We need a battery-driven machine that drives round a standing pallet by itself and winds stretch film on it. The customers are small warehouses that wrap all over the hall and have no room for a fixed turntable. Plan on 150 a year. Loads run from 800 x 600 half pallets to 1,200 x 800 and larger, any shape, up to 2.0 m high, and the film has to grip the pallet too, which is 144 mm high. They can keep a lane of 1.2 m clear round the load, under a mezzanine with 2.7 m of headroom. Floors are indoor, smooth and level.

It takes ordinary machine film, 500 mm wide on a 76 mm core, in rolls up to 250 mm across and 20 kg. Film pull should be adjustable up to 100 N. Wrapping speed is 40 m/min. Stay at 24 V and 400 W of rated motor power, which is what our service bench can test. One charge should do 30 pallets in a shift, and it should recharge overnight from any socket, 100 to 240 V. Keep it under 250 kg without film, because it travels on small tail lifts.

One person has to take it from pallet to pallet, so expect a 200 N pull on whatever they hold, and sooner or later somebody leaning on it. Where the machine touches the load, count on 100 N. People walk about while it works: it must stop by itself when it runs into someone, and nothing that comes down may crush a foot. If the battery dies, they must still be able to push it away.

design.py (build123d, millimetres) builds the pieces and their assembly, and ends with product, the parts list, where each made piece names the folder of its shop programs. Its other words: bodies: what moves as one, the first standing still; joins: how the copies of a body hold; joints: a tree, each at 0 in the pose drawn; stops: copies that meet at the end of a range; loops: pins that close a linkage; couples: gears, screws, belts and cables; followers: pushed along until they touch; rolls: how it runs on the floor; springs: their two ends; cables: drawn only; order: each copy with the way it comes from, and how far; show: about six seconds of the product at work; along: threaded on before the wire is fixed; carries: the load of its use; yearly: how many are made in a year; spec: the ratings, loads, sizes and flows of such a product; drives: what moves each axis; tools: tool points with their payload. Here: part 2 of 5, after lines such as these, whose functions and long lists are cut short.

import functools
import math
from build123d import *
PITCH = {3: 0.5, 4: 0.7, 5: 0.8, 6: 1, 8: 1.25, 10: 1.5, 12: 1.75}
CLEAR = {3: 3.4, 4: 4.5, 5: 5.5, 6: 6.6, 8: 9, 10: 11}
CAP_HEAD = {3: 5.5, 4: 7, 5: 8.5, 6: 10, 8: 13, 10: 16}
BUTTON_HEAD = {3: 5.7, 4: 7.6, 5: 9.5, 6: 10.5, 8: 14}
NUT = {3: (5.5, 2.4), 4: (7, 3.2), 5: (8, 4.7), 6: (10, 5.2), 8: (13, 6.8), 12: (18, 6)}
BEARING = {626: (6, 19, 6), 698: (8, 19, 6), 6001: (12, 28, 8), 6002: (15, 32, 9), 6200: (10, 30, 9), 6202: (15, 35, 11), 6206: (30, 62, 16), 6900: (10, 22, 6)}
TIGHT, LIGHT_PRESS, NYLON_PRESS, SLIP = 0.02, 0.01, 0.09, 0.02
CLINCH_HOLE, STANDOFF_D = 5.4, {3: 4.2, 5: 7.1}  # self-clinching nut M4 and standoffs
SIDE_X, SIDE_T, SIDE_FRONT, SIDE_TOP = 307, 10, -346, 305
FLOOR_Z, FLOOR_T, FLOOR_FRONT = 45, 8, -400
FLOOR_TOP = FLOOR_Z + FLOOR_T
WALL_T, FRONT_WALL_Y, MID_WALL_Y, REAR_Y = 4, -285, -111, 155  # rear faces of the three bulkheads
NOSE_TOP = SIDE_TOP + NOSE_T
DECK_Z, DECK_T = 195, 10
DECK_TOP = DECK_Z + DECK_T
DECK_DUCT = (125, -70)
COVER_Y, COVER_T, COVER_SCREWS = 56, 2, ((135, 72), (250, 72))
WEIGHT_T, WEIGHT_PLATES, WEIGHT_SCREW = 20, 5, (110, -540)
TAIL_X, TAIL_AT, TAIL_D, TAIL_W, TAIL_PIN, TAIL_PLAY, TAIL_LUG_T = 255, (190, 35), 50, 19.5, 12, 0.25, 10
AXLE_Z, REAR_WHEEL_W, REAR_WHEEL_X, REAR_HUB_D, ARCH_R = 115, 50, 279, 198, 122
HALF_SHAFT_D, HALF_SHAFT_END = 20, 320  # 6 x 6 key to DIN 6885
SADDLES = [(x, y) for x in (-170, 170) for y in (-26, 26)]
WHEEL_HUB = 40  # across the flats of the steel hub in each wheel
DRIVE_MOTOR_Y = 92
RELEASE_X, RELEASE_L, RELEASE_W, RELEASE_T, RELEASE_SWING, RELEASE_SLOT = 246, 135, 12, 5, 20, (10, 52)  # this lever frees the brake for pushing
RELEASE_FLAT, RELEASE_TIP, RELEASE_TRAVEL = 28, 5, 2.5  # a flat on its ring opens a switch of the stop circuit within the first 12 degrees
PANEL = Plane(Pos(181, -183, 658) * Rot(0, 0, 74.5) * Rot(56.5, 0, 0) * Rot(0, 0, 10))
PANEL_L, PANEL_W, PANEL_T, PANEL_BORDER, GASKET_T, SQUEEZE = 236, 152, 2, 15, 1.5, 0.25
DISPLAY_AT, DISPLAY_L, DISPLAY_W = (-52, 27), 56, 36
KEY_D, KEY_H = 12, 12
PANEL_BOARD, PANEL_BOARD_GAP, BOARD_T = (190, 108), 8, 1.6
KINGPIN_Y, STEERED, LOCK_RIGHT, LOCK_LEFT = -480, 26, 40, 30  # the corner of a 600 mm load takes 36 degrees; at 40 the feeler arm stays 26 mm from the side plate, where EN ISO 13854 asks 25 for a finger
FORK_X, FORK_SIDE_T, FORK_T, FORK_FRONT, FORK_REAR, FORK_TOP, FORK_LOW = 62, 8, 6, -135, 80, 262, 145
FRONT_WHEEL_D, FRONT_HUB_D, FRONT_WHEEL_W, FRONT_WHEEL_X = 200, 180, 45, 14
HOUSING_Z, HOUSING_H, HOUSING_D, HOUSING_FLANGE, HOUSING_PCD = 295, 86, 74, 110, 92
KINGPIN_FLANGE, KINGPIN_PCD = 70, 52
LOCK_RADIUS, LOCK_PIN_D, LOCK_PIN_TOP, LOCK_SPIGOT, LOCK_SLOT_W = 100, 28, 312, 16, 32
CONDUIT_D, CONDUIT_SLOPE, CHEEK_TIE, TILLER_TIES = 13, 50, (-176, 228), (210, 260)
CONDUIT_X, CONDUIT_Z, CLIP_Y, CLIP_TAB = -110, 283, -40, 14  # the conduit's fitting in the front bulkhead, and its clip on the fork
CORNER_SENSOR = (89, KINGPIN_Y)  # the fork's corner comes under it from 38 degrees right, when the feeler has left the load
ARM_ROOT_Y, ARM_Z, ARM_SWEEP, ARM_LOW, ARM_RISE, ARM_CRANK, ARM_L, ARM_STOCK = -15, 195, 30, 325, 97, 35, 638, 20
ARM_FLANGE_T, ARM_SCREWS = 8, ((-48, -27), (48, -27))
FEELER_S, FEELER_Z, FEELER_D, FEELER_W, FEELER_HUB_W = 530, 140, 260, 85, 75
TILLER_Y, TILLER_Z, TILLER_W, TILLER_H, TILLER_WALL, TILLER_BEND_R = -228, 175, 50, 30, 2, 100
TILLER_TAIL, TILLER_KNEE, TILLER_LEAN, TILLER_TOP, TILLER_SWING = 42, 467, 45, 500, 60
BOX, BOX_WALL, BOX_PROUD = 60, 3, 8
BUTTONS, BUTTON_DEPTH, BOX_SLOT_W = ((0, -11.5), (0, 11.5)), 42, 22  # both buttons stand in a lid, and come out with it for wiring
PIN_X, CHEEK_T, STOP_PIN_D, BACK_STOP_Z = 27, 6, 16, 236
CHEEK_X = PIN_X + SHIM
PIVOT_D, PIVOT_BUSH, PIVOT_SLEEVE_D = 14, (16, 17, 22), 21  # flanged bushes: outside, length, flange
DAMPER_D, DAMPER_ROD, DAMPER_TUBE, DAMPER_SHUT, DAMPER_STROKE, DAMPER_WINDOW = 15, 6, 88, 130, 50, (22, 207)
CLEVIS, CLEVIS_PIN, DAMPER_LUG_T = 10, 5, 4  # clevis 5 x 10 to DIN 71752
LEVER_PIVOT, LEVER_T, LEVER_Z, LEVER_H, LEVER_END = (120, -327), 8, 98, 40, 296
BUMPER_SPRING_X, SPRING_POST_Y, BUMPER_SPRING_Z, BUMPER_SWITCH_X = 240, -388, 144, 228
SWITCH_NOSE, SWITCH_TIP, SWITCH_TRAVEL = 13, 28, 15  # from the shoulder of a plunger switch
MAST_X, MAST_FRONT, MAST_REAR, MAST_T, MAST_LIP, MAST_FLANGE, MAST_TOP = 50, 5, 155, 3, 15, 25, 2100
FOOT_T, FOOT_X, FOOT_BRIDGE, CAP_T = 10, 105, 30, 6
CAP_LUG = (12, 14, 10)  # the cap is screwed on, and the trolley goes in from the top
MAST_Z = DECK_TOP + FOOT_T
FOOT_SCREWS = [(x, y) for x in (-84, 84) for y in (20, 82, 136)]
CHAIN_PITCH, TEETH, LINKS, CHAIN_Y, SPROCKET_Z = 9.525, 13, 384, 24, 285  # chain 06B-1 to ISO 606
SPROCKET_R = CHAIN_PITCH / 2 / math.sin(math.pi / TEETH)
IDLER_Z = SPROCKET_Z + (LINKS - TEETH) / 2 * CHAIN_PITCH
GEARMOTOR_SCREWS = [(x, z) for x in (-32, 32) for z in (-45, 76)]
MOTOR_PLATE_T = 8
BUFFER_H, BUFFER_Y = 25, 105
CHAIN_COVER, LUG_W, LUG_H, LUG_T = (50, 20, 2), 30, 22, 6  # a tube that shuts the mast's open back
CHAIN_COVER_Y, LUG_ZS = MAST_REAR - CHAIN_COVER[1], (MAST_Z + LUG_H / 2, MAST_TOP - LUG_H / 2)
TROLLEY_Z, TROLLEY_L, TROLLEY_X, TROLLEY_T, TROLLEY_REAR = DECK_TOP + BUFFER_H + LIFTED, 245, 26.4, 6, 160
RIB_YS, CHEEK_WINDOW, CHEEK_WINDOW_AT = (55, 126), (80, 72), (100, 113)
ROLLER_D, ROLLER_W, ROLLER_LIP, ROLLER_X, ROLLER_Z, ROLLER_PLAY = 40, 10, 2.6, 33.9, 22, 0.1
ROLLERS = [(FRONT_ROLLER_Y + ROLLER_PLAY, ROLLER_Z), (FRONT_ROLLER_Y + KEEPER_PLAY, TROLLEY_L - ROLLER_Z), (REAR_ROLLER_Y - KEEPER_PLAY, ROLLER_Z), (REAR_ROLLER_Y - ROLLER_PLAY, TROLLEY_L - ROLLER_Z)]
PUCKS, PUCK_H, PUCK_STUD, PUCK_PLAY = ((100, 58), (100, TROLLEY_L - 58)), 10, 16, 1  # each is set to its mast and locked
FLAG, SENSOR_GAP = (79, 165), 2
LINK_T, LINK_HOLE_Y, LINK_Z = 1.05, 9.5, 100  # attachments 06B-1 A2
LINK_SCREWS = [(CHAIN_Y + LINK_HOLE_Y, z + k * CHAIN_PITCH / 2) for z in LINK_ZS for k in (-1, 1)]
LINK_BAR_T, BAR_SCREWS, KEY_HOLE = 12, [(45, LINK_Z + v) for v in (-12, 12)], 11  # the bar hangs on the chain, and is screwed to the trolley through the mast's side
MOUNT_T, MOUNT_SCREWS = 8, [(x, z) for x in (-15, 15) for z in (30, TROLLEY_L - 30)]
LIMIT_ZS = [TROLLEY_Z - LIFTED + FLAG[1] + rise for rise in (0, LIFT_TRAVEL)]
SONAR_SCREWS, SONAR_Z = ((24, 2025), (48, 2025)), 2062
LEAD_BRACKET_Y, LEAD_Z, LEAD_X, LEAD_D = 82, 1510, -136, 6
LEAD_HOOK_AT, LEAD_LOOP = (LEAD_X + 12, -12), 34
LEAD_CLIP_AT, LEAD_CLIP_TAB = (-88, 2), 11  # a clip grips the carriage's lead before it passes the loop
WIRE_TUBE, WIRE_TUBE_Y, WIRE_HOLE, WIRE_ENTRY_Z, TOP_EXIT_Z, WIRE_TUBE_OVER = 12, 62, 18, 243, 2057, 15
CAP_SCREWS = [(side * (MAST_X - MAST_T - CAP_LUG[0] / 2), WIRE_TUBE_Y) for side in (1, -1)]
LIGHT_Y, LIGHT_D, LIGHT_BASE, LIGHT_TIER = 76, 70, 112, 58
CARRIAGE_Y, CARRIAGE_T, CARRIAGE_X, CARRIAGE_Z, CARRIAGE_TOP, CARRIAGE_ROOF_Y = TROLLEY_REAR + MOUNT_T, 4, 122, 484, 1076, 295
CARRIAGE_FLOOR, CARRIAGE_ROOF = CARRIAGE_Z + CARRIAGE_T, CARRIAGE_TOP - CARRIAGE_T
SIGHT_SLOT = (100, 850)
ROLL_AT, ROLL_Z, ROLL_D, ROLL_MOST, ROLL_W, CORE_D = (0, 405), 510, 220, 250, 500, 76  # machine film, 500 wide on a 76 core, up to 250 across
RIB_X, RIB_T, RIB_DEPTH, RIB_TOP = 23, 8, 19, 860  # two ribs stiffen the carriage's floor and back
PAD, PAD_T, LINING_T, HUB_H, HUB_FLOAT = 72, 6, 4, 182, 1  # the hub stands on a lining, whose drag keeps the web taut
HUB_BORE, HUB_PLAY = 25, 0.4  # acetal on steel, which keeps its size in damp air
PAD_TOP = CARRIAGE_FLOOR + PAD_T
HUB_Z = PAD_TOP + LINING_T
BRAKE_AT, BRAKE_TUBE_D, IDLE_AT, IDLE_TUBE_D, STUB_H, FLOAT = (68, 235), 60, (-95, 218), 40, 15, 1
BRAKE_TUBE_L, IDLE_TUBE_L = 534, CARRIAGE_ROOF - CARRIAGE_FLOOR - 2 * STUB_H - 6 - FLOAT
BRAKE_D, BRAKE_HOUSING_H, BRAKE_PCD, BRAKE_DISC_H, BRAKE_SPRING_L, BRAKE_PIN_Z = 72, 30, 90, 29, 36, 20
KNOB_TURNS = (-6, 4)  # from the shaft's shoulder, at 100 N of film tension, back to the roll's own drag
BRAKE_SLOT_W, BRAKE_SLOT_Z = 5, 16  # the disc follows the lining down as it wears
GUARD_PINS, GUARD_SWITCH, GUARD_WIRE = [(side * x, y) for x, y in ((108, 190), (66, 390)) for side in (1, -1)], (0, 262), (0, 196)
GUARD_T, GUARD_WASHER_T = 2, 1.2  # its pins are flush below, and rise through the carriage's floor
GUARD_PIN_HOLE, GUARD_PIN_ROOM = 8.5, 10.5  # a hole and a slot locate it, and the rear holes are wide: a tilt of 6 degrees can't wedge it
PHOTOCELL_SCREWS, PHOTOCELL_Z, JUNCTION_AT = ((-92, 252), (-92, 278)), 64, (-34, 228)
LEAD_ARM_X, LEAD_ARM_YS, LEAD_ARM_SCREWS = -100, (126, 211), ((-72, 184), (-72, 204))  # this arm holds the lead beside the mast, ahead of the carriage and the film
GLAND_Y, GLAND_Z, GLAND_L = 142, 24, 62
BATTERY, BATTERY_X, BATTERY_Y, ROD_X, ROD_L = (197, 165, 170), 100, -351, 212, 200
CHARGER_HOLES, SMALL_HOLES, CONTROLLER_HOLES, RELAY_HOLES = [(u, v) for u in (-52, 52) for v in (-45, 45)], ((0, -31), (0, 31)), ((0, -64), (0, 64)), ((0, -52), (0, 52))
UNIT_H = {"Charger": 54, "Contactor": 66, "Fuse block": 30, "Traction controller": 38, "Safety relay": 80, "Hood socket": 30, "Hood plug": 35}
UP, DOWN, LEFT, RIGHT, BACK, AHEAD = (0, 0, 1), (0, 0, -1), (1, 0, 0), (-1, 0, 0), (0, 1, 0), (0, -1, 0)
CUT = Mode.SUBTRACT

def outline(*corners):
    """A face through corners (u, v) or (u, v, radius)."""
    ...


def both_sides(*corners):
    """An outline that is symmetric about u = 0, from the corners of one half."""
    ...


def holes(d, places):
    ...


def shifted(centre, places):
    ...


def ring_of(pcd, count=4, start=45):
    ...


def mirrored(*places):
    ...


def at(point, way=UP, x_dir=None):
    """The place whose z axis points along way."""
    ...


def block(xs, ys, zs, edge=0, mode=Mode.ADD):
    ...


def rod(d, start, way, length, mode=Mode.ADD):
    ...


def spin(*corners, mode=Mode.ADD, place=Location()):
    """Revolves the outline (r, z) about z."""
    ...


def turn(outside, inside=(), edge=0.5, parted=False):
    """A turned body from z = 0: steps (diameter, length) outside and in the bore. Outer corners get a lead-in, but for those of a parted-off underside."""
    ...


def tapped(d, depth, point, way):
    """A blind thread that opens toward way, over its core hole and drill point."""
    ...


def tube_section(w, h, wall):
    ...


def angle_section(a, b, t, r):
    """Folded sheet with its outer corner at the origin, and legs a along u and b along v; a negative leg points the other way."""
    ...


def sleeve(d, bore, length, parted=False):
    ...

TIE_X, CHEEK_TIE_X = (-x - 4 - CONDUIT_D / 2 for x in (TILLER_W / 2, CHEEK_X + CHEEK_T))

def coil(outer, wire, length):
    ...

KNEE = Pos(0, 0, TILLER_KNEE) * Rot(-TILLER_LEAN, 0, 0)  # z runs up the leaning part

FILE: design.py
def make_bumper_lever():
    with BuildPart() as part:
        with BuildSketch():
            add(outline((12.5, 0), (LEVER_END - LEVER_PIVOT[0], 0, 4), (LEVER_END - LEVER_PIVOT[0], LEVER_H, 4), (12.5, LEVER_H)))
            holes(6, [(BUMPER_SWITCH_X - LEVER_PIVOT[0], LEVER_H / 2)])
        extrude(amount=LEVER_T)
        tapped(5, 12, (BUMPER_SPRING_X - LEVER_PIVOT[0], LEVER_H, LEVER_T / 2), BACK)
    return part.part


def make_lever_boss():
    return sleeve(25, 14, LEVER_H + 4)


def make_lever_post():
    low = LEVER_Z - 2 - FLOOR_TOP
    with BuildPart() as part:
        turn([(20, low), (13.8, LEVER_H + 4.5)], [(8.2, low + LEVER_H + 4.5)])
    return part.part


# Mast

def mast_side(side):
    """A folded channel with a flange for the face plate and a lip on which the trolley runs."""
    t, front, rear = MAST_T, MAST_FRONT + MAST_T, MAST_REAR
    section = [(0, front, 2 * t), (0, rear, 2 * t), (-MAST_LIP, rear), (-MAST_LIP, rear - t), (-t, rear - t, t), (-t, front + t, t), (-MAST_FLANGE, front + t), (-MAST_FLANGE, front)]
    cuts = [(WIRE_HOLE, WIRE_TUBE_Y, z) for z in (WIRE_ENTRY_Z, TOP_EXIT_Z if side > 0 else LEAD_Z)]
    if side > 0:
        cuts += [*[(12, FLAG[0], z) for z in LIMIT_ZS], *[(3, y, z) for y, z in SONAR_SCREWS], *[(KEY_HOLE, y, TROLLEY_Z + z) for y, z in BAR_SCREWS]]
    with BuildPart() as part:
        extrude(outline(*[(side * c[0], *c[1:]) for c in section]), MAST_TOP - MAST_Z, dir=UP)
        for d, y, z in cuts:
            rod(d, (0, y, z - MAST_Z), (-side, 0, 0), t, CUT)
    return part.part


def make_left_mast_side():
    return mast_side(1)


def make_right_mast_side():
    return mast_side(-1)


def make_chain_cover():
    _, deep, wall = CHAIN_COVER
    with BuildPart() as part:
        extrude(tube_section(*CHAIN_COVER), MAST_TOP + CAP_T - MAST_Z - 1, dir=UP)
        for z in LUG_ZS:
            rod(CLEAR[6], (0, 0, z - MAST_Z - 1), AHEAD, deep, CUT)
            rod(12, (0, 0, z - MAST_Z - 1), BACK, deep, CUT)
        rod(12, (0, -deep, IDLER_Z - MAST_Z - 1), BACK, 2 * deep, CUT)  # for a key in the idler's screw
    return part.part


def make_cover_lug():
    with BuildPart() as part:
        with BuildSketch():
            Rectangle(LUG_W, LUG_H)
            Circle(6 / 2, mode=CUT)
        extrude(amount=LUG_T)
    return part.part


def make_cap_lug():
    with BuildPart() as part:
        with BuildSketch():
            Rectangle(*CAP_LUG[:2])
            Circle(5 / 2, mode=CUT)
        extrude(amount=CAP_LUG[2])
    return part.part


def make_mast_face():
    with BuildPart() as part:
        with BuildSketch():
            add(both_sides((MAST_X - MAST_T, MAST_Z), (MAST_X - MAST_T, MAST_TOP)))
            holes(32, [(0, SPROCKET_Z)])
            with Locations((0, IDLER_Z)):
                SlotOverall(26, CLEAR[10], rotation=90, mode=CUT)
        extrude(amount=MAST_T)
    return part.part


def make_mast_foot():
    with BuildPart() as part:
        with BuildSketch():
            add(both_sides((FOOT_X, -25, 12), (FOOT_X, MAST_REAR, 8)))
            add(both_sides((MAST_X - MAST_T, MAST_REAR - FOOT_BRIDGE, 3), (MAST_X - MAST_T, MAST_FRONT + 2 * MAST_T, 3)), mode=CUT)
            holes(CLEAR[10], FOOT_SCREWS)
        extrude(amount=FOOT_T)
    return part.part


TENSIONER_T = 16
JACK_AT = (0, MAST_FRONT - TENSIONER_T / 2)


def make_mast_cap():
    with BuildPart() as part:
        with BuildSketch():
            add(both_sides((14, -16, 5), (22, MAST_FRONT, 3), (MAST_X, MAST_FRONT, 4), (MAST_X, MAST_REAR, 6), (CHAIN_COVER[0] / 2 + 1, MAST_REAR, 2), (CHAIN_COVER[0] / 2 + 1, CHAIN_COVER_Y - 0.5, 2)))
            holes(20, [(0, LIGHT_Y)])
            holes(6, [(0, BUFFER_Y)])
            holes(CLEAR[6], [JACK_AT])
            holes(CLEAR[5], CAP_SCREWS)
        extrude(amount=CAP_T)
    return part.part


def make_motor_plate():
    with BuildPart() as part:
        with BuildSketch():
            add(both_sides((42, -58, 4), (42, 89, 4)))
            holes(32.5, [(0, 0)])
            holes(6, GEARMOTOR_SCREWS)
        extrude(amount=MOTOR_PLATE_T)
    return part.part


def make_lead_bracket():
    with BuildPart() as part:
        with BuildSketch():
            add(outline((-MAST_X, -42), (-MAST_X, 42), (LEAD_X, 42, 4), (LEAD_X, -42, 4)))
            holes(CLEAR[5], [LEAD_HOOK_AT, (LEAD_CLIP_AT[0], LEAD_CLIP_AT[1] + LEAD_CLIP_TAB)])
        extrude(amount=MAST_T)
    return part.part


def make_tensioner():
    with BuildPart() as part:
        block((-17.5, 17.5), (-24, 32), (0, TENSIONER_T))
        rod(10, (0, 0, 0), UP, TENSIONER_T, CUT)
        tapped(6, 20, (0, 32, TENSIONER_T / 2), BACK)
    return part.part


def make_idler_spacer():
    length = CHAIN_Y - BEARING[6900][2] - MAST_FRONT - MAST_T
    with BuildPart() as part:
        turn([(25, length - 2), (13.5, 2)], [(10.2, length)], 0.4)
    return part.part


SONAR_HOLES = ((22, -36), (22, -12))


def make_sonar_bracket():
    low = LIMIT_ZS[1] - 18 - SONAR_Z
    with BuildPart() as part:
        extrude(Plane.XZ * angle_section(38, low, MAST_T, MAST_T), 100, both=True)
        extrude(Plane.YZ * outline((-46, 1), (-46, -40, 6), (20, low - 1), (90, low - 1), (90, -22, 6), (-2, -22, 3), (-2, 1)), 50, both=True, mode=Mode.INTERSECT)
        for d, y, z in [(12.5, FLAG[0], LIMIT_ZS[1]), *[(CLEAR[3], y, z) for y, z in SONAR_SCREWS]]:
            rod(d, (0, y, z - SONAR_Z), LEFT, MAST_T, CUT)
        for x, y in SONAR_HOLES:
            rod(CLEAR[4], (x, y, 0), DOWN, MAST_T, CUT)
    return part.part


# Trolley

def make_trolley_cheek():
    with BuildPart() as part:
        with BuildSketch():
            add(outline((17, 0, 8), (TROLLEY_REAR, 0), (TROLLEY_REAR, TROLLEY_L), (17, TROLLEY_L, 8)))
            with Locations(CHEEK_WINDOW_AT):
                RectangleRounded(*CHEEK_WINDOW, 10, mode=CUT)
            holes(6, ROLLERS)
            holes(8, PUCKS)
            holes(CLEAR[8], [FLAG])
            holes(CLEAR[6], BAR_SCREWS)
        extrude(amount=TROLLEY_T)
    return part.part


def make_trolley_rib():
    with BuildPart() as part:
        with BuildSketch():
            add(both_sides(*[(TROLLEY_X, y) for y in RIB_YS]))
        extrude(amount=TROLLEY_T)
    return part.part


def make_trolley_plate():
    with BuildPart() as part:
        with BuildSketch():
            add(both_sides((45, 0, 5), (45, TROLLEY_L, 5)))
            holes(8, MOUNT_SCREWS)
        extrude(amount=MOUNT_T)
    return part.part


def make_link_bar():
    front, rear, low, high = LINK_SCREWS[0][0] - 2.75, BAR_SCREWS[0][0] + 7, LINK_Z - 20, LINK_Z + 20
    with BuildPart() as part:
        with BuildSketch():
            add(outline((front, low), (rear, low, 3), (rear, high, 3), (front, high)))
            holes(3, LINK_SCREWS)
            holes(6, BAR_SCREWS)
        extrude(amount=LINK_BAR_T)
    return part.part


def make_trolley_roller():
    with BuildPart() as part:
        turn([(ROLLER_D, ROLLER_W)], [(16, ROLLER_LIP), (BEARING[626][1] - NYLON_PRESS, ROLLER_W - ROLLER_LIP)], 0.6)
    return part.part


def make_roller_spacer():
    return sleeve(10, 6.2, ROLLER_X + ROLLER_LIP - TROLLEY_X - TROLLEY_T, parted=True)


def make_side_puck():
    with BuildPart() as part:
        turn([(20, PUCK_H)], edge=1.5)
        rod(8, (0, 0, 0), DOWN, PUCK_STUD)
    return part.part


# Film carriage

def carriage_plan(front):
    """The outline of the carriage's floor, seen from above."""
    return both_sides((CARRIAGE_X, front), (CARRIAGE_X, 315, 30), (52, ROLL_AT[1] + 56, 30))


def make_carriage_frame():
    t, r, y, high = CARRIAGE_T, CARRIAGE_T, CARRIAGE_Y, CARRIAGE_TOP - CARRIAGE_Z
    with BuildPart() as part:
        extrude(Plane.YZ * outline((y, 0, r + t), (500, 0), (500, t), (y + t, t, r), (y + t, high - t, r), (CARRIAGE_ROOF_Y, high - t), (CARRIAGE_ROOF_Y, high), (y, high, r + t)), CARRIAGE_X, both=True)
        extrude(carriage_plan(y - 1), high, dir=UP, mode=Mode.INTERSECT)
        fillet(part.edges().filter_by(Axis.Z).filter_by_position(Axis.Y, CARRIAGE_ROOF_Y - 1, CARRIAGE_ROOF_Y + 1), 8)
        with BuildSketch():
            with Locations(GUARD_PINS[0]):
                SlotOverall(GUARD_PIN_ROOM, GUARD_PIN_HOLE)
            for d, places in ((CLEAR[10], [ROLL_AT]), (CLEAR[6], [BRAKE_AT, IDLE_AT]), (GUARD_PIN_HOLE, [GUARD_PINS[1]]), (GUARD_PIN_ROOM, GUARD_PINS[2:]), (12.5, [GUARD_SWITCH])):
                with Locations(*places):
                    Circle(d / 2)
        extrude(amount=t, mode=CUT)
        with BuildSketch(Plane.XY.offset(high)):
            SlotCenterPoint((CARRIAGE_X, BRAKE_AT[1]), BRAKE_AT, 24)
            for d, places in ((ROLL_MOST + 8, [ROLL_AT]), (12, [GUARD_WIRE]), (5, [*shifted(BRAKE_AT, ring_of(BRAKE_PCD)), *PHOTOCELL_SCREWS, *LEAD_ARM_SCREWS]), (CLEAR[6], [IDLE_AT]), (4, shifted(JUNCTION_AT, ((0, -34), (0, 34))))):
                with Locations(*places):
                    Circle(d / 2)
        extrude(amount=-t, mode=CUT)
        with BuildSketch(Plane.XZ.offset(-y)):
            with Locations((SIGHT_SLOT[0], SIGHT_SLOT[1] - CARRIAGE_Z)):
                RectangleRounded(18, 78, 4)
            with Locations(*shifted((0, TROLLEY_Z - CARRIAGE_Z), MOUNT_SCREWS)):
                Circle(CLEAR[8] / 2)
        extrude(amount=-t, mode=CUT)
    return part.part


def make_carriage_rib():
    """It stays below the film and ahead of its web, and runs out under the hub's flange."""
    back, pad, corner = CARRIAGE_Y + CARRIAGE_T, ROLL_AT[1] - PAD / 2, CARRIAGE_T + 1
    with BuildPart() as part:
        with BuildSketch():
            add(outline((back + corner, CARRIAGE_FLOOR), (pad, CARRIAGE_FLOOR), (pad, PAD_TOP), (pad - 54, CARRIAGE_FLOOR + RIB_DEPTH, 20), (back + RIB_DEPTH, CARRIAGE_FLOOR + RIB_DEPTH, 10),
                        (back + RIB_DEPTH, TROLLEY_Z + MOUNT_SCREWS[0][1], 20), (back + 6, RIB_TOP, 3), (back, RIB_TOP), (back, CARRIAGE_FLOOR + corner)))
        extrude(amount=RIB_T)
    return part.part


def make_spindle_pad():
    with BuildPart() as part:
        with BuildSketch():
            add(both_sides((PAD / 2, -PAD / 2, 3), (PAD / 2, PAD / 2, 30)))
            Circle(CLEAR[10] / 2, mode=CUT)
        extrude(amount=PAD_T)
    return part.part


def make_foot_guard():
    with BuildPart() as part:
        with BuildSketch():
            add(carriage_plan(MAST_REAR + 4))
            with Locations(ROLL_AT):  # it covers the largest roll
                Circle(ROLL_MOST / 2 + 4)
            holes(STANDOFF_D[5], GUARD_PINS)
        extrude(amount=GUARD_T)
    return part.part


def make_roll_spindle():
    """The hub slides on it, so that the roll's weight comes on the lining."""
    length = LINING_T + HUB_H + HUB_FLOAT
    with BuildPart() as part:
        turn([(32, LINING_T / 2), (HUB_BORE - HUB_PLAY, length - LINING_T / 2)], edge=0.6)
        tapped(10, 22, (0, 0, 0), DOWN)
        tapped(10, 20, (0, 0, length), UP)
    return part.part


def make_roll_hub():
    bore, flange, core = HUB_BORE / 2, ROLL_Z - HUB_Z, (CORE_D - 0.6) / 2
    with BuildPart() as part:
        spin((bore + 0.8, 0), (49, 0), (50, 1), (50, flange - 1), (49, flange), (core, flange), (core, HUB_H - 30), (31, HUB_H), (bore + 0.8, HUB_H), (bore, HUB_H - 0.8), (bore, 0.8))
    return part.part


def make_roller_stub():
    """The bearing slides on it, so that the frame's folds put no thrust on the rollers."""
    with BuildPart() as part:
        turn([(16, STUB_H), (BEARING[6001][0] - SLIP, BEARING[6001][2] + FLOAT)])
        tapped(6, 12, (0, 0, 0), DOWN)
    return part.part


def roller_plug(d, wall, bores):
    with BuildPart() as part:
        turn([(d, 3), (d - 2 * wall - 0.1, 17)], bores)
    return part.part


PLUG_BORES = [(BEARING[6001][1] - LIGHT_PRESS, BEARING[6001][2]), (24, FLOAT), (13, 12 - FLOAT)]


def make_idle_plug():
    return roller_plug(IDLE_TUBE_D, 2, PLUG_BORES)


def make_lower_plug():
    return roller_plug(BRAKE_TUBE_D, 3, PLUG_BORES)


def make_upper_plug():
    return roller_plug(BRAKE_TUBE_D, 3, [(16, 20)])


def make_idle_tube():
    return coil(IDLE_TUBE_D, 2, IDLE_TUBE_L)


def make_brake_tube():
    return coil(BRAKE_TUBE_D, 3, BRAKE_TUBE_L)


def make_brake_sleeve():
    return coil(BRAKE_TUBE_D + 10, 4.95, BRAKE_TUBE_L)


BRAKE_ROLLER_TOP = CARRIAGE_FLOOR + STUB_H + FLOAT + BRAKE_TUBE_L + 6
BRAKE_DISC_Z = CARRIAGE_TOP + BRAKE_HOUSING_H + LINING_T
KNOB_Z = BRAKE_DISC_Z + BRAKE_DISC_H + BRAKE_SPRING_L
BRAKE_SHAFT_Z, KNOB_STOP_Z, BRAKE_THREAD = BRAKE_ROLLER_TOP - 20, KNOB_Z + KNOB_TURNS[0] * PITCH[12], 32


def make_brake_shaft():
    steps = [(15.95, 20), (20, CARRIAGE_TOP - BRAKE_ROLLER_TOP), (BEARING[6002][0] - SLIP / 2, KNOB_STOP_Z - CARRIAGE_TOP), (9.4, 4), (12, BRAKE_THREAD)]
    with BuildPart() as part:
        turn(steps, edge=0.8)
        rod(4, (-10, 0, BRAKE_DISC_Z + BRAKE_PIN_Z - BRAKE_SHAFT_Z), LEFT, 20, CUT)
    return part.part


def make_brake_housing():
    """The lining turns on its top, and the heat goes through it into the carriage's frame."""
    with BuildPart() as part:
        turn([(108, 5), (BRAKE_D, BRAKE_HOUSING_H - 5)], [(BEARING[6002][1] - TIGHT, BEARING[6002][2]), (28, BRAKE_HOUSING_H - BEARING[6002][2])], 0.6)
        for x, y in ring_of(BRAKE_PCD):
            rod(CLEAR[5], (x, y, 0), UP, 5, CUT)
    return part.part


def make_brake_disc():
    with BuildPart() as part:
        turn([(BRAKE_D, 12), (36, BRAKE_DISC_H - 12)], [(15.25, BRAKE_DISC_H)], 0.6)
        block((-20, 20), (-BRAKE_SLOT_W / 2, BRAKE_SLOT_W / 2), (BRAKE_SLOT_Z, BRAKE_DISC_H), mode=CUT)
    return part.part


PHOTOCELL_X, PHOTOCELL_Y = -CARRIAGE_X + 8, sum(y for _, y in PHOTOCELL_SCREWS) / 2


def make_photocell_bracket():
    with BuildPart() as part:
        extrude(Plane.XZ * angle_section(34, PHOTOCELL_Z + 22, MAST_T, MAST_T), 22, both=True)
        fillet(part.edges().filter_by(Axis.X).group_by(Axis.Z)[-1], 10)
        rod(18, (0, 0, PHOTOCELL_Z), LEFT, MAST_T, CUT)
        for x, y in PHOTOCELL_SCREWS:
            rod(CLEAR[5], (x - PHOTOCELL_X, y - PHOTOCELL_Y, 0), UP, MAST_T, CUT)
    return part.part


def make_lead_arm():
    front, rear = LEAD_ARM_YS
    with BuildPart() as part:
        extrude(Plane.XZ.offset(-front) * angle_section(38, GLAND_Z + 16, MAST_T, MAST_T), rear - front, dir=BACK)
        fillet(part.edges().filter_by(Axis.X).group_by(Axis.Z)[-1], 10)
        fillet(part.edges().filter_by(Axis.Z).group_by(Axis.X)[-1], 4)
        rod(16.5, (0, GLAND_Y, GLAND_Z), LEFT, MAST_T, CUT)
        for x, y in LEAD_ARM_SCREWS:
            rod(CLEAR[5], (x - LEAD_ARM_X, y, 0), UP, MAST_T, CUT)
    return part.part


# Standard parts

def hexagon(across, z, high, mode=Mode.ADD):
    add(Solid.extrude(Pos(0, 0, z) * outline(*ring_of(across / math.cos(math.pi / 6), 6, 0)), (0, 0, high)), mode=mode)


def cap_screw(d, length):
    r, head = d / 2, CAP_HEAD[d] / 2
    with BuildPart() as part:
        spin((0, -length), (r - 0.4, -length), (r, 0.4 - length), (r, 0), (head, 0), (head, 0.9 * d), (head - 0.1 * d, d), (0, d))
        hexagon(0.8 * d, 0.45 * d, d, CUT)
    return part.part


def button_screw(d, length):
    r, head = d / 2, BUTTON_HEAD[d] / 2
    with BuildPart() as part:
        spin((0, -length), (r - 0.4, -length), (r, 0.4 - length), (r, 0), (head, 0), (head, 0.1 * d), (0.8 * head, 0.36 * d), (0.45 * d, 0.55 * d), (0, 0.55 * d))
        hexagon(0.62 * d, 0.2 * d, d, CUT)
    return part.part


def hex_screw(d, length):
    with BuildPart() as part:
        hexagon(NUT[d][0], 0, round(0.66 * d, 1))
        spin((0, -length), (d / 2 - 0.6, -length), (d / 2, 0.6 - length), (d / 2, 0), (0, 0))
    return part.part


def nut(d, insert=0):
    across, high = NUT[d]
    with BuildPart() as part:
        hexagon(across, 0, high)
        if insert:
            spin((0, high), (0.47 * across, high), (0.4 * across, high + insert), (0, high + insert))
        rod(d, (0, 0, 0), UP, high + insert, CUT)
    return part.part


def thin_nut(d, across, high):
    with BuildPart() as part:
        hexagon(across, 0, high)
        rod(d, (0, 0, 0), UP, high, CUT)
    return part.part


def ring(d, bore, high):
    return coil(d, (d - bore) / 2, high)


def pin(d, length, way=UP):
    with BuildPart() as part:
        rod(d, (0, 0, 0), way, length)
    return part.part


def inner_ring(name):
    bore, outside, wide = BEARING[name]
    a, b = bore / 2, bore / 2 + 0.16 * (outside - bore)
    with BuildPart() as part:
        spin((a + 0.3, 0), (b, 0), (b, wide), (a + 0.3, wide), (a, wide - 0.3), (a, 0.3))
    return part.part


def outer_ring(name):
    """With its balls and seals, which stand back from the faces."""
    bore, outside, wide = BEARING[name]
    a, b, c = bore / 2 + 0.16 * (outside - bore) + 0.04, outside / 2 - 0.12 * (outside - bore), outside / 2
    with BuildPart() as part:
        spin((a, 0.4), (b, 0.4), (b, 0), (c - 0.3, 0), (c, 0.3), (c, wide - 0.3), (c - 0.3, wide), (b, wide), (b, wide - 0.4), (a, wide - 0.4))
    return part.part


def parallel_key(size, length):
    with BuildPart() as part:
        block((-size / 2, size / 2), (-size / 2, size / 2), (0, length))
    return part.part


def grommet(hole, wall, pierced=None):
    """With pierced, a membrane closes round the cables."""
    r = hole / 2
    with BuildPart() as part:
        spin((r - 2.5, -2), (r + 3, -2), (r + 3, 0), (r, 0), (r, wall), (r + 1, wall), (r, wall + 2), (r - 2.5, wall + 2))
        if pierced:
            spin((pierced / 2, -2), (r, -2), (r, -1), (pierced / 2, -1))
    return part.part


def make_flanged_bush():
    bore, (outside, length, flange) = PIVOT_D / 2 + SLIP, PIVOT_BUSH
    with BuildPart() as part:
        spin((bore, 1 - length), (outside / 2 + TIGHT, 1 - length), (outside / 2 + TIGHT, 0), (flange / 2, 0), (flange / 2, 1), (bore, 1))
    return part.part


def clevis():
    """About its pin, which lies along x; its shank points to +z."""
    block((-CLEVIS / 2, CLEVIS / 2), (-CLEVIS / 2, CLEVIS / 2), (-6, 14))
    rod(9, (0, 0, 14), UP, 6)
    block((-CLEVIS / 4, CLEVIS / 4), (-CLEVIS, CLEVIS), (-6, 10), mode=CUT)
    rod(CLEVIS_PIN + 2 * SLIP, (-CLEVIS, 0, 0), LEFT, 2 * CLEVIS, CUT)


def make_damper():
    with BuildPart() as part:
        clevis()
        rod(DAMPER_D, (0, 0, 20), UP, DAMPER_TUBE)
        rod(DAMPER_ROD + 0.06, (0, 0, 20 + DAMPER_TUBE), DOWN, DAMPER_TUBE - 4, CUT)
    return part.part


def make_damper_rod():
    with BuildPart() as part:
        clevis()
        rod(DAMPER_ROD, (0, 0, 20), UP, DAMPER_TUBE - 4)
    return part.part


def make_clevis_pin():
    """From under its head, with a groove for a clip to DIN 6799."""
    r, groove = CLEVIS_PIN / 2, -CLEVIS - 0.2
    with BuildPart() as part:
        spin((0, groove - 2.5), (r - 0.4, groove - 2.5), (r, groove - 2.1), (r, groove - 0.75), (2, groove - 0.75), (2, groove), (r, groove), (r, 0), (4, 0), (4, 1.5), (0, 1.5))
    return part.part


def make_pin_clip():
    with BuildPart() as part:
        with BuildSketch():
            Circle(9 / 2)
            Circle(4 / 2, mode=CUT)
            Polygon((0, -1.6), (5, -1.6), (5, 1.6), (0, 1.6), align=None, mode=CUT)
        extrude(amount=0.7)
    return part.part


def make_shoulder_screw():
    shank = TAIL_W + 2 * TAIL_PLAY
    with BuildPart() as part:
        spin((0, -16), (5, -16), (5, 0), (TAIL_PIN / 2, 0), (TAIL_PIN / 2, shank), (9, shank), (9, shank + 9), (0, shank + 9))
        hexagon(6, shank + 4, 5, CUT)
    return part.part


def make_clinch_nut():
    with BuildPart() as part:
        spin((2, -0.9), (CLINCH_HOLE / 2, -0.9), (CLINCH_HOLE / 2, 0), (3.95, 0), (3.95, 2), (2, 2))
    return part.part


def make_conduit_fitting():
    with BuildPart() as part:
        spin((5.5, -10), (8, -10), (8, 0), (10.5, 0), (10.5, 22), (9, 25), (CONDUIT_D / 2 + 0.1, 25), (CONDUIT_D / 2 + 0.1, 5), (5.5, 5))
        hexagon(22, 0, 5)
        rod(11, (0, 0, 0), UP, 5, CUT)
    return part.part


def p_clip(d, tab):
    """Its loop lies along y, and its tab points to +x."""
    r = d / 2 + 0.1
    with BuildPart() as part:
        rod(2 * r + 2, (0, -6, r + 1), BACK, 12)
        block((0, tab + 6), (-6, 6), (0, 2))
        rod(2 * r, (0, -6, r + 1), BACK, 12, CUT)
        rod(CLEAR[5], (tab, 0, 0), UP, 2, CUT)
    return part.part


def make_lead_gland():
    """Its spiral, which keeps the lead from kinking, is drawn as a plain cone."""
    with BuildPart() as part:
        spin((0, -10), (8, -10), (8, 5), (9.5, 5), (9.5, 20), (7, 24), (LEAD_D / 2 + 2, GLAND_L), (0, GLAND_L))
        hexagon(20, 0, 5)
        rod(LEAD_D + 0.2, (0, 0, -10), UP, GLAND_L + 10, CUT)
    return part.part


def make_conduit_tie():
    """From the top of its mount, with the conduit along y."""
    with BuildPart() as part:
        rod(CONDUIT_D + 3, (0, -2, CONDUIT_D / 2), BACK, 4)
        block((CONDUIT_D / 2, CONDUIT_D / 2 + 6), (-3, 3), (4, 9))
        rod(CONDUIT_D + 0.6, (0, -3, CONDUIT_D / 2), BACK, 6, CUT)
        split(bisect_by=Plane.XY)
    return part.part


def make_lift_buffer():
    with BuildPart() as part:
        rod(25, (0, 0, 0), UP, BUFFER_H)
        rod(6, (0, 0, 0), DOWN, 6)
    return part.part


BACK_STOP_L = FORK_FRONT - TILLER_Y - TILLER_H / 2


def make_back_stop():
    """From the rubber's face at z = 0."""
    with BuildPart() as part:
        spin((0, 0), (10, 0), (10, -3), (7, -14), (4, -14), (4, -BACK_STOP_L - 12), (0, -BACK_STOP_L - 12))
        hexagon(13, -19, 5)
    return part.part


def make_tie_mount():
    with BuildPart() as part:
        block((-10, 10), (-10, 10), (0, 1.5))
        block((-5, 5), (-5, 5), (1.5, 4))
    return part.part


def star_knob(d, boss, high, lobes=5):
    with BuildPart() as part:
        spin((0, 0), (boss / 2, 0), (boss / 2, 0.45 * high), (d / 2, 0.65 * high), (d / 2, 0.9 * high), (0.4 * d, high), (0, high))
        for x, y in ring_of(1.12 * d, lobes, 0):
            rod(0.36 * d, (x, y, 0), UP, high, CUT)
    return part.part


def make_feeler_knob():
    grip = star_knob(60, 24, 30)
    with BuildPart() as part:
        add(grip)
        rod(8, (0, 0, 0), DOWN, 14)
    return part.part


def make_brake_knob():
    grip = star_knob(75, 34, 33, 7)
    with BuildPart() as part:
        add(grip)
        rod(12, (0, 0, 0), UP, 33, CUT)
    return part.part


def make_clamp_lever():
    """From the tip of its stud at z = 0."""
    with BuildPart() as part:
        spin((0, 0), (3, 0), (4, 1), (4, 22), (7, 22), (8, 46), (0, 46))
        extrude(Plane.XZ * outline((0, 34), (60, 48, 2), (60, 54, 2), (0, 45)), 4.5, both=True)
    return part.part


# Wheels, about z from their inner face

def dished_hub(d, wide, boss, dish):
    r = d / 2
    spin((0, 0), (boss, 0), (boss + 6, dish), (r - 14, dish), (r - 8, 0), (r, 0), (r, wide), (r - 8, wide), (r - 14, wide - dish), (boss + 6, wide - dish), (boss, wide), (0, wide))


def tread(d, hub, wide):
    with BuildPart() as part:
        spin((hub / 2, 0), (d / 2, 0, 6), (d / 2, wide, 6), (hub / 2, wide))
    return part.part


def bearing_seats(name, wide):
    _, outside, deep = BEARING[name]
    rod(outside - 5, (0, 0, 0), UP, wide, CUT)
    for z, way in ((0, UP), (wide, DOWN)):
        rod(outside - TIGHT, (0, 0, z), way, deep, CUT)


def make_front_wheel():
    with BuildPart() as part:
        dished_hub(FRONT_HUB_D, FRONT_WHEEL_W, 26, 10)
        bearing_seats(6202, FRONT_WHEEL_W)
    return part.part

REAR_HUB_W = HALF_SHAFT_END + 1 - REAR_WHEEL_X


def make_rear_wheel():
    with BuildPart() as part:
        dished_hub(REAR_HUB_D, REAR_WHEEL_W, 32, 9)
        hexagon(WHEEL_HUB, 0, REAR_HUB_W, CUT)
        rod(34, (0, 0, REAR_HUB_W), UP, REAR_WHEEL_W, CUT)
    return part.part


def make_rear_hub():
    with BuildPart() as part:
        hexagon(WHEEL_HUB, 0, REAR_HUB_W)
        rod(HALF_SHAFT_D + SLIP, (0, 0, 0), UP, REAR_HUB_W, CUT)
        block((0, HALF_SHAFT_D / 2 + 2.8), (-3.01, 3.01), (0, REAR_HUB_W), mode=CUT)
    return part.part


FEELER_RIM_R = 58


def make_feeler_rim():
    w = FEELER_HUB_W
    with BuildPart() as part:
        spin((0, 0), (20, 0), (22, 16), (FEELER_RIM_R - 10, 16), (FEELER_RIM_R - 4, 4), (FEELER_RIM_R, 4), (FEELER_RIM_R, w - 4), (FEELER_RIM_R - 4, w - 4), (FEELER_RIM_R - 10, w - 16), (22, w - 16), (20, w), (0, w))
        for x, y in ring_of(70, 6):
            rod(14, (x, y, 0), UP, w, CUT)
        bearing_seats(6200, w)
    return part.part


def make_feeler_tyre():
    r, mid, half = FEELER_D / 2, FEELER_HUB_W / 2, FEELER_W / 2
    with BuildPart() as part:
        spin((FEELER_RIM_R, 4), (FEELER_RIM_R + 20, mid - half, 20), (r, mid - half, 38), (r, mid + half, 38), (FEELER_RIM_R + 20, mid + half, 20), (FEELER_RIM_R, 2 * mid - 4))
        for z, floor in ((-26, r - 10), (-9, r - 3), (9, r - 3), (26, r - 10)):
            spin((floor, mid + z - 1.5), (r + 1, mid + z - 1.5), (r + 1, mid + z + 1.5), (floor, mid + z + 1.5), mode=CUT)
    return part.part


# Drives

GEAR_CASE_X, AXLE_TUBE_X, DRIVE_MOTOR_L, DRIVE_BRAKE_L = 45, 266, 160, 44


def make_transaxle():
    with BuildPart() as part:
        with BuildSketch(Plane.YZ):
            Circle(66)
            with Locations((DRIVE_MOTOR_Y, 0)):
                Circle(50)
            Polygon((11, -65), (DRIVE_MOTOR_Y + 9, -49), (DRIVE_MOTOR_Y + 9, 49), (11, 65), align=None)
        extrude(amount=GEAR_CASE_X, both=True)
        rod(48, (-AXLE_TUBE_X, 0, 0), LEFT, 2 * AXLE_TUBE_X)
        for x in {x for x, _ in SADDLES}:
            extrude(Plane.YZ.offset(x) * both_sides((22, 0), (38, DECK_Z - AXLE_Z - 28), (38, DECK_Z - AXLE_Z)), 16, both=True)
        for x, y in SADDLES:
            rod(8, (x, y, DECK_Z - AXLE_Z), DOWN, 20, CUT)
        for side in (1, -1):
            rod(HALF_SHAFT_D + 0.06, (side * GEAR_CASE_X, 0, 0), (side, 0, 0), AXLE_TUBE_X, CUT)
    return part.part


HALF_SHAFT_L, WHEEL_SEAT = HALF_SHAFT_END - GEAR_CASE_X, REAR_WHEEL_X - GEAR_CASE_X


def make_half_shaft():
    with BuildPart() as part:
        turn([(HALF_SHAFT_D, AXLE_TUBE_X - GEAR_CASE_X + 0.2), (30, REAR_WHEEL_X - AXLE_TUBE_X - 0.2), (HALF_SHAFT_D, HALF_SHAFT_END - REAR_WHEEL_X)])
        block((HALF_SHAFT_D / 2 - 3.5, HALF_SHAFT_D), (-3, 3), (WHEEL_SEAT + 4, WHEEL_SEAT + 36), mode=CUT)
        rod(8, (0, 0, HALF_SHAFT_L), DOWN, 22, CUT)
    return part.part


def motor_can(d, length):
    with BuildPart() as part:
        turn([(d, 14), (d - 4, length - 38), (d, 24)], edge=1)
    return part.part


def make_drive_brake():
    with BuildPart() as part:
        turn([(84, DRIVE_BRAKE_L - 6), (50, 6)], edge=2)
    return part.part


def make_release_lever():
    with BuildPart() as part:
        with BuildSketch():
            Circle(31)
            SlotCenterPoint((RELEASE_L / 2, 0), (RELEASE_L - RELEASE_W / 2, 0), RELEASE_W)
            Circle(50.1 / 2, mode=CUT)
            with Locations((0, -RELEASE_FLAT)):
                Rectangle(40, 10, align=(Align.CENTER, Align.MAX), mode=CUT)
        extrude(amount=RELEASE_T / 2, both=True)
    return part.part


def make_release_switch():
    """It sits on the brake's end face; from its own face, with z toward the lever's flat."""
    with BuildPart() as part:
        block((-10, 10), (-3, 5), (-12, 0))
        rod(4.1, (0, 0, 0), DOWN, 5 + RELEASE_TRAVEL, CUT)
    return part.part


def make_release_plunger():
    with BuildPart() as part:
        spin((0, -5), (2, -5), (2, RELEASE_TIP, 1.9), (0, RELEASE_TIP))
    return part.part


WORM_AT, GEARBOX_X, LIFT_MOTOR_L, ENCODER_L = (38, 35), 45, 140, 24
GEARBOX_Y = MAST_FRONT - MOTOR_PLATE_T


def make_lift_gearbox():
    """From its flange's face, with z away from the mast and y up."""
    with BuildPart() as part:
        extrude(both_sides((41, -54, 6), (41, 85, 6)), 8, dir=UP)
        rod(74, (0, 0, 8), UP, 52)
        rod(48, (-GEARBOX_X, *WORM_AT), LEFT, 2 * GEARBOX_X)
        rod(63, (GEARBOX_X, *WORM_AT), RIGHT, 3)
        rod(31.9, (0, 0, 0), DOWN, 6)
        rod(20.06, (0, 0, -6), UP, 56, CUT)
        for x, y in GEARMOTOR_SCREWS:
            rod(CLEAR[6], (x, y, 0), UP, 8, CUT)
    return part.part


SPROCKET_W, SPROCKET_BACK = 5.3, MAST_FRONT + MAST_T + 1
SPROCKET_L = CHAIN_Y + SPROCKET_W / 2 - SPROCKET_BACK
SPROCKET_HUB = 28  # under the chain's plates ISO 606 allows 29.3 on 13 teeth


def make_lift_shaft():
    """From the sprocket's shoulder, with z toward the chain."""
    inside = SPROCKET_BACK - GEARBOX_Y + 50
    with BuildPart() as part:
        rod(20, (0, 0, 0), DOWN, inside)
        rod(14, (0, 0, 0), UP, SPROCKET_L - 0.5)
        block((4.5, 8), (-2.5, 2.5), (1.5, 15.5), mode=CUT)
        rod(5, (0, 0, SPROCKET_L - 0.5), DOWN, 14, CUT)
    return part.part


def sprocket_teeth(z):
    """06B-1 teeth to ISO 606, with the roller seats on the pitch circle."""
    rod(2 * SPROCKET_R + 3.4, (0, 0, z), UP, SPROCKET_W)
    for x, y in ring_of(2 * SPROCKET_R, TEETH, 0):
        rod(6.8, (x, y, z), UP, SPROCKET_W, CUT)


def make_drive_sprocket():
    with BuildPart() as part:
        sprocket_teeth(SPROCKET_L - SPROCKET_W)
        rod(SPROCKET_HUB, (0, 0, 0), UP, SPROCKET_L)
        rod(14 + SLIP, (0, 0, 0), UP, SPROCKET_L, CUT)
        block((0, 9.7), (-2.51, 2.51), (0, SPROCKET_L), mode=CUT)
    return part.part


def make_idler_sprocket():
    _, seat, wide = BEARING[6900]
    with BuildPart() as part:
        sprocket_teeth(wide - SPROCKET_W / 2)
        rod(SPROCKET_HUB, (0, 0, 0), UP, 2 * wide)
        rod(seat - LIGHT_PRESS, (0, 0, 0), UP, 2 * wide, CUT)
    return part.part


CHAIN_W, CHAIN_H = 10.7, 8.2  # over the plates


def make_chain():
    """Its side plates are drawn as bands, with the rollers between them along both strands."""
    span = IDLER_Z - SPROCKET_Z
    with BuildPart() as part:
        with BuildSketch(Plane.XY.offset(SPROCKET_W / 2 + 0.2), Plane.XY.offset(-CHAIN_W / 2)):
            with Locations((0, span / 2)):
                SlotCenterToCenter(span, 2 * SPROCKET_R + CHAIN_H, rotation=90)
                SlotCenterToCenter(span, 2 * SPROCKET_R - CHAIN_H, rotation=90, mode=CUT)
        extrude(amount=(CHAIN_W - SPROCKET_W) / 2 - 0.2)
        with BuildSketch():
            with Locations(*mirrored(*[(SPROCKET_R, k * CHAIN_PITCH) for k in range(2, round(span / CHAIN_PITCH) - 1)])):
                Circle(6.35 / 2)
        extrude(amount=CHAIN_W / 2 - 1, both=True)
    return part.part


def make_chain_link():
    """The bent outer plate of a link, which is screwed to the link bar; it is drawn beside the chain's band and without its pins."""
    with BuildPart() as part:
        extrude(Pos(0, CHAIN_W / 2) * angle_section(10.6, 8.2, LINK_T, 0.3), 8.8, both=True)
        for k in (-1, 1):
            rod(3.5, (0, LINK_HOLE_Y, k * CHAIN_PITCH / 2), LEFT, LINK_T, CUT)
    return part.part


def wire_tube(side, top):
    """Trunking that takes the wires from grommet to grommet, clear of the trolley; its snap-on lid is drawn in one with it."""
    with BuildPart() as part:
        extrude(Pos(0, 0, WIRE_ENTRY_Z - WIRE_TUBE_OVER) * tube_section(WIRE_TUBE, WIRE_TUBE, 1), top - WIRE_ENTRY_Z + 2 * WIRE_TUBE_OVER, dir=UP)
        for z in (WIRE_ENTRY_Z, top):
            rod(WIRE_HOLE + 4, (side * WIRE_TUBE / 2, 0, z), (-side, 0, 0), 2.5, CUT)
    return part.part


# Electrical units

TERMINALS = ((-72, 56), (72, 56))


def make_battery():
    long, wide, high = BATTERY
    with BuildPart() as part:
        block((1 - long / 2, long / 2 - 1), (1 - wide / 2, wide / 2 - 1), (0, high - 10), 4)
        block((-long / 2, long / 2), (-wide / 2, wide / 2), (high - 24, high), 2)
        for x, y in TERMINALS:
            rod(16, (x, y, high), UP, 3)
            rod(6, (x, y, high + 3), DOWN, 12, CUT)
    return part.part


def boxed_unit(size, foot, fixings):
    """A unit's case on a flat foot, with M4 clearance holes."""
    with BuildPart() as part:
        block((-size[0] / 2, size[0] / 2), (-size[1] / 2, size[1] / 2), (0, size[2]), 2)
        block((-foot[0] / 2, foot[0] / 2), (-foot[1] / 2, foot[1] / 2), (0, 3))
        for x, y in fixings:
            rod(CLEAR[4], (x, y, 0), UP, 3, CUT)
    return part.part


def make_charger():
    case = boxed_unit((92, 146, UNIT_H["Charger"]), (116, 104), CHARGER_HOLES)
    with BuildPart() as part:
        add(case)
        for k in range(-4, 5):
            block((9 * k - 3, 9 * k + 3), (-75, 75), (46, 55), mode=CUT)
    return part.part


def make_hood_plug():
    with BuildPart() as part:
        block((-13, 13), (-22, 22), (0, UNIT_H["Hood plug"]), 2)
    return part.part


def make_contactor():
    case = boxed_unit((40, 48, UNIT_H["Contactor"]), (24, 72), SMALL_HOLES)
    with BuildPart() as part:
        add(case)
        for x in (-11, 11):
            rod(6, (x, 0, UNIT_H["Contactor"]), UP, 14)
    return part.part


def make_inlet():
    with BuildPart() as part:
        extrude(both_sides((15, -12, 2), (25, -4, 3), (25, 4, 3), (15, 12, 2)), 3, dir=UP)
        block((-13.5, 13.5), (-10, 10), (-22, 1), 2)
        extrude(Pos(0, 0, 3) * both_sides((12, -8), (12, 3), (7, 8)), 16, dir=DOWN, mode=CUT)
        for x, y in ((-7, -2), (7, -2), (0, 2)):
            block((x - 1, x + 1), (y - 2, y + 2), (-13, 0))
        for x in (-20, 20):
            rod(CLEAR[3], (x, 0, 0), UP, 3, CUT)
    return part.part


def control(head, behind=42):
    """A 22 mm control from the panel's face, with its head's outline (r, z) and its contact block behind."""
    with BuildPart() as part:
        spin((0, -14), (11, -14), (11, 0), *head, (0, head[-1][1]))
        block((-7, 7), (-8, 8), (-behind, -14), 1)
    return part.part


def make_emergency_stop():
    return control([(15, 0), (15, 10), (12, 12), (12, 34), (30, 40), (30, 49, 2), (20, 56, 10), (6, 58)])


def make_key_switch():
    barrel = control([(14.5, 0), (14.5, 8), (11, 12)])
    with BuildPart() as part:
        add(barrel)
        block((-2, 2), (-10, 10), (10, 24), 1.5)
    return part.part


def make_reset_button():
    return control([(14.5, 0), (14.5, 9), (12, 11), (11, 11), (11, 14)])


def make_drive_button():
    with BuildPart() as part:
        spin((0, 7 - BUTTON_DEPTH), (7.5, 7 - BUTTON_DEPTH), (7.5, -14), (8, -14), (8, 0), (10, 0), (10, 6), (8, 7), (8, 12), (6, 14), (0, 14))
        for x in (-4, 0, 4):  # the terminals
            for y in (-3.5, 3.5):
                block((x - 0.25, x + 0.25), (y - 1.4, y + 1.4), (-BUTTON_DEPTH, 7 - BUTTON_DEPTH))
    return part.part


def make_key():
    with BuildPart() as part:
        block((-6, 6), (-6, 6), (0, 4))
        spin((0, 4), (KEY_D / 2, 4), (KEY_D / 2, KEY_H, 1.5), (0, KEY_H))
    return part.part


def make_display():
    with BuildPart() as part:
        block((-DISPLAY_L / 2, DISPLAY_L / 2), (-DISPLAY_W / 2, DISPLAY_W / 2), (0, PANEL_BOARD_GAP + PANEL_T + 0.5), 1)
    return part.part


def barrel_sensor(d, length, plug):
    """From its sensing face at z = 0; the lead leaves at the far end."""
    with BuildPart() as part:
        turn([(d, length), *([(d - 3, 6), (d - 0.5, plug)] if plug else [])])
    return part.part


def make_sonar():
    with BuildPart() as part:
        block((-18, 18), (-21, 21), (0, 46), 2)
        for v in (-12, 12):
            rod(4, (0, v, 0), UP, 10, CUT)
    return part.part


def plunger_switch():
    """From its shoulder, with z toward what presses it."""
    with BuildPart() as part:
        block((-9, 9), (-16, 16), (-34, 0), 1.5)
        rod(12, (0, 0, 0), UP, SWITCH_NOSE)
        rod(7.1, (0, 0, SWITCH_NOSE), DOWN, SWITCH_NOSE + SWITCH_TRAVEL, CUT)
    return part.part


def make_switch_plunger():
    with BuildPart() as part:
        spin((0, 0), (3.5, 0), (3.5, SWITCH_TIP, 3.4), (0, SWITCH_TIP))
    return part.part


def make_light_base():
    with BuildPart() as part:
        spin((6, -CAP_T), (10, -CAP_T), (10, 0), (LIGHT_D / 2, 0), (LIGHT_D / 2, 52), (LIGHT_D / 2 - 1, 52), (LIGHT_D / 2 - 1, 54), (LIGHT_D / 2, 54), (LIGHT_D / 2, LIGHT_BASE), (0, LIGHT_BASE), (0, 20), (6, 20))
    return part.part


def make_light_tier():
    with BuildPart() as part:
        turn([(LIGHT_D - 3, 2), (LIGHT_D, LIGHT_TIER - 2)], edge=1)
    return part.part


def make_light_cap():
    with BuildPart() as part:
        spin((0, 0), (LIGHT_D / 2, 0), (LIGHT_D / 2, 8, 4), (0, 8))
    return part.part


def make_lead_hook():
    """A smooth ring, over which the lead turns up or down."""
    with BuildPart() as part:
        with BuildSketch():
            Circle(7)
            Rectangle(LEAD_LOOP - 19, 8, align=(Align.MAX, Align.CENTER))
            Circle(CLEAR[5] / 2, mode=CUT)
        extrude(amount=4)
        with Locations((-LEAD_LOOP, 0, 4)):
            Torus(22.5, 3.9)
    return part.part


# Where each copy stands, and what it moves with

PLACES, BODIES = {}, {"frame": []}


def put(name, body, *places):
    for place in places:
        PLACES.setdefault(name, []).append(place)
        BODIES.setdefault(body, []).append(f"{name}-{len(PLACES[name])}")


def copies(name, piece):
    return [place * piece for place in PLACES[name]]


def upright(x):
    """For a plate drawn in (y, z), whose thickness runs from x to the left."""
    return Plane.YZ.offset(x).location


def across(y):
    """For a plate drawn in (x, z), whose thickness runs from y ahead."""
    return Plane.XZ.offset(-y).location


def flat(z, places, way=UP):
    return [at((x, y, z), way) for x, y in places]


def bearing(name, size, inner_body, outer_body, *places):
    put(f"{name} inner ring", inner_body, *places)
    put(f"{name} outer ring", outer_body, *places)


SIDES = ((1, "left"), (-1, "right"))
STEER = Pos(0, KINGPIN_Y, 0) * Rot(0, 0, -STEERED)
ARM = STEER * Pos(-FORK_X - FORK_SIDE_T - ARM_FLANGE_T, ARM_ROOT_Y, 0) * Rot(0, 0, 180 + ARM_SWEEP)
FEELER = ARM * Pos(FEELER_S, 0, 0)
TILLER = STEER * Pos(0, TILLER_Y, TILLER_Z)
HEAD = TILLER * KNEE * Pos(0, -BOX_PROUD, TILLER_TOP + BOX / 2)
TROLLEY = Pos(0, 0, TROLLEY_Z)
FACE = PANEL.location * Pos(0, 0, GASKET_T - SQUEEZE)

# Chassis
put("Floor plate", "frame", Pos(0, 0, FLOOR_Z))
put("Side plate", "frame", upright(SIDE_X), upright(-SIDE_X - SIDE_T))
put("Front bulkhead", "frame", across(FRONT_WALL_Y))
put("Middle bulkhead", "frame", across(MID_WALL_Y))
put("Rear bulkhead", "frame", across(REAR_Y))
put("Mast deck", "frame", Pos(0, 0, DECK_Z))
put("Nose deck", "frame", Pos(0, 0, SIDE_TOP))
put("Deck grommet", "frame", Pos(*DECK_DUCT, DECK_Z))
put("Left rear cover", "frame", Pos(0, COVER_Y, DECK_TOP))
put("Right rear cover", "frame", Pos(0, COVER_Y, DECK_TOP))
put("Cover screw", "frame", *flat(DECK_TOP + COVER_T, mirrored(*COVER_SCREWS)))
put("Counterweight", "frame", *[Pos(0, 0, NOSE_TOP + k * WEIGHT_T) for k in range(WEIGHT_PLATES)])
put("Counterweight screw", "frame", *flat(NOSE_TOP + WEIGHT_PLATES * WEIGHT_T, mirrored(WEIGHT_SCREW)))
put("Tail lug", "frame", upright(TAIL_X), upright(-TAIL_X - TAIL_LUG_T))
for side, hand in SIDES:
    line = at((side * TAIL_X, *TAIL_AT), (-side, 0, 0))
    put("Tail screw", "frame", line)
    put("Tail roller", f"{hand} tail roller", line * Pos(0, 0, TAIL_PLAY))

# Rear drive
put("Transaxle", "frame", Pos(0, 0, AXLE_Z))
put("Drive motor", "frame", at((GEAR_CASE_X, DRIVE_MOTOR_Y, AXLE_Z), LEFT))
put("Drive brake", "frame", at((GEAR_CASE_X + DRIVE_MOTOR_L, DRIVE_MOTOR_Y, AXLE_Z), LEFT))
put("Release lever", "brake release", at((RELEASE_X, DRIVE_MOTOR_Y, AXLE_Z), RIGHT, UP))
RELEASE_SWITCH = at((RELEASE_X, DRIVE_MOTOR_Y - RELEASE_FLAT - RELEASE_TIP, AXLE_Z), BACK, UP)
put("Release switch", "frame", RELEASE_SWITCH)
put("Release plunger", "release plunger", RELEASE_SWITCH)
put("Transaxle screw", "frame", *flat(DECK_TOP, SADDLES))
for side, hand in SIDES:
    shaft, body = at((side * GEAR_CASE_X, 0, AXLE_Z), (side, 0, 0), UP), f"{hand} wheel"
    put("Half shaft", body, shaft)
    put("Wheel key", body, shaft * Pos(HALF_SHAFT_D / 2 - 0.5, 0, WHEEL_SEAT + 4))
    for name in ("Rear hub", "Rear wheel", "Rear tread"):
        put(name, body, shaft * Pos(0, 0, WHEEL_SEAT))
    put("Wheel washer", body, shaft * Pos(0, 0, WHEEL_SEAT + REAR_HUB_W))
    put("Wheel screw", body, shaft * Pos(0, 0, WHEEL_SEAT + REAR_HUB_W + 2.5))

# Steering
KINGPIN = Pos(0, KINGPIN_Y, HOUSING_Z)
put("Kingpin housing", "frame", KINGPIN)
put("Housing screw", "frame", *flat(NOSE_TOP, shifted((0, KINGPIN_Y), ring_of(HOUSING_PCD))))
bearing("Kingpin", 6206, "steering", "frame", KINGPIN, KINGPIN * Pos(0, 0, HOUSING_H - BEARING[6206][2]))
put("Kingpin spacer", "steering", KINGPIN * Pos(0, 0, BEARING[6206][2]))
put("Kingpin", "steering", STEER * Pos(0, 0, FORK_TOP - FORK_T + 1))
put("End washer", "steering", KINGPIN * Pos(0, 0, HOUSING_H))
put("End screw", "steering", KINGPIN * Pos(0, 0, HOUSING_H + 4))
put("Kingpin screw", "steering", *[STEER * p for p in flat(FORK_TOP - FORK_T, ring_of(KINGPIN_PCD), DOWN)])
put("Fork top", "steering", STEER * Pos(0, 0, FORK_TOP))
put("Left fork side", "steering", STEER * upright(FORK_X))
put("Right fork side", "steering", STEER * upright(-FORK_X - FORK_SIDE_T))
put("Anchor plate", "steering", STEER * Pos(0, 0, FORK_TOP - FORK_T))
put("Tiller cheek", "steering", STEER * upright(CHEEK_X), STEER * upright(-CHEEK_X - CHEEK_T))
put("Lock pin", "steering", STEER * Pos(0, -LOCK_RADIUS, FORK_TOP - FORK_T + 1))
put("Conduit fitting", "frame", at((CONDUIT_X, FRONT_WALL_Y - WALL_T, CONDUIT_Z), AHEAD, LEFT))
put("Conduit nut", "frame", at((CONDUIT_X, FRONT_WALL_Y, CONDUIT_Z), BACK, LEFT))
put("Conduit clip", "steering", STEER * Pos(CHEEK_TIE_X, CLIP_Y, FORK_TOP))
put("Clip screw", "steering", STEER * Pos(CHEEK_TIE_X + CLIP_TAB, CLIP_Y, FORK_TOP + 2))
put("Corner sensor", "frame", Pos(*CORNER_SENSOR, FORK_TOP + SENSOR_GAP))
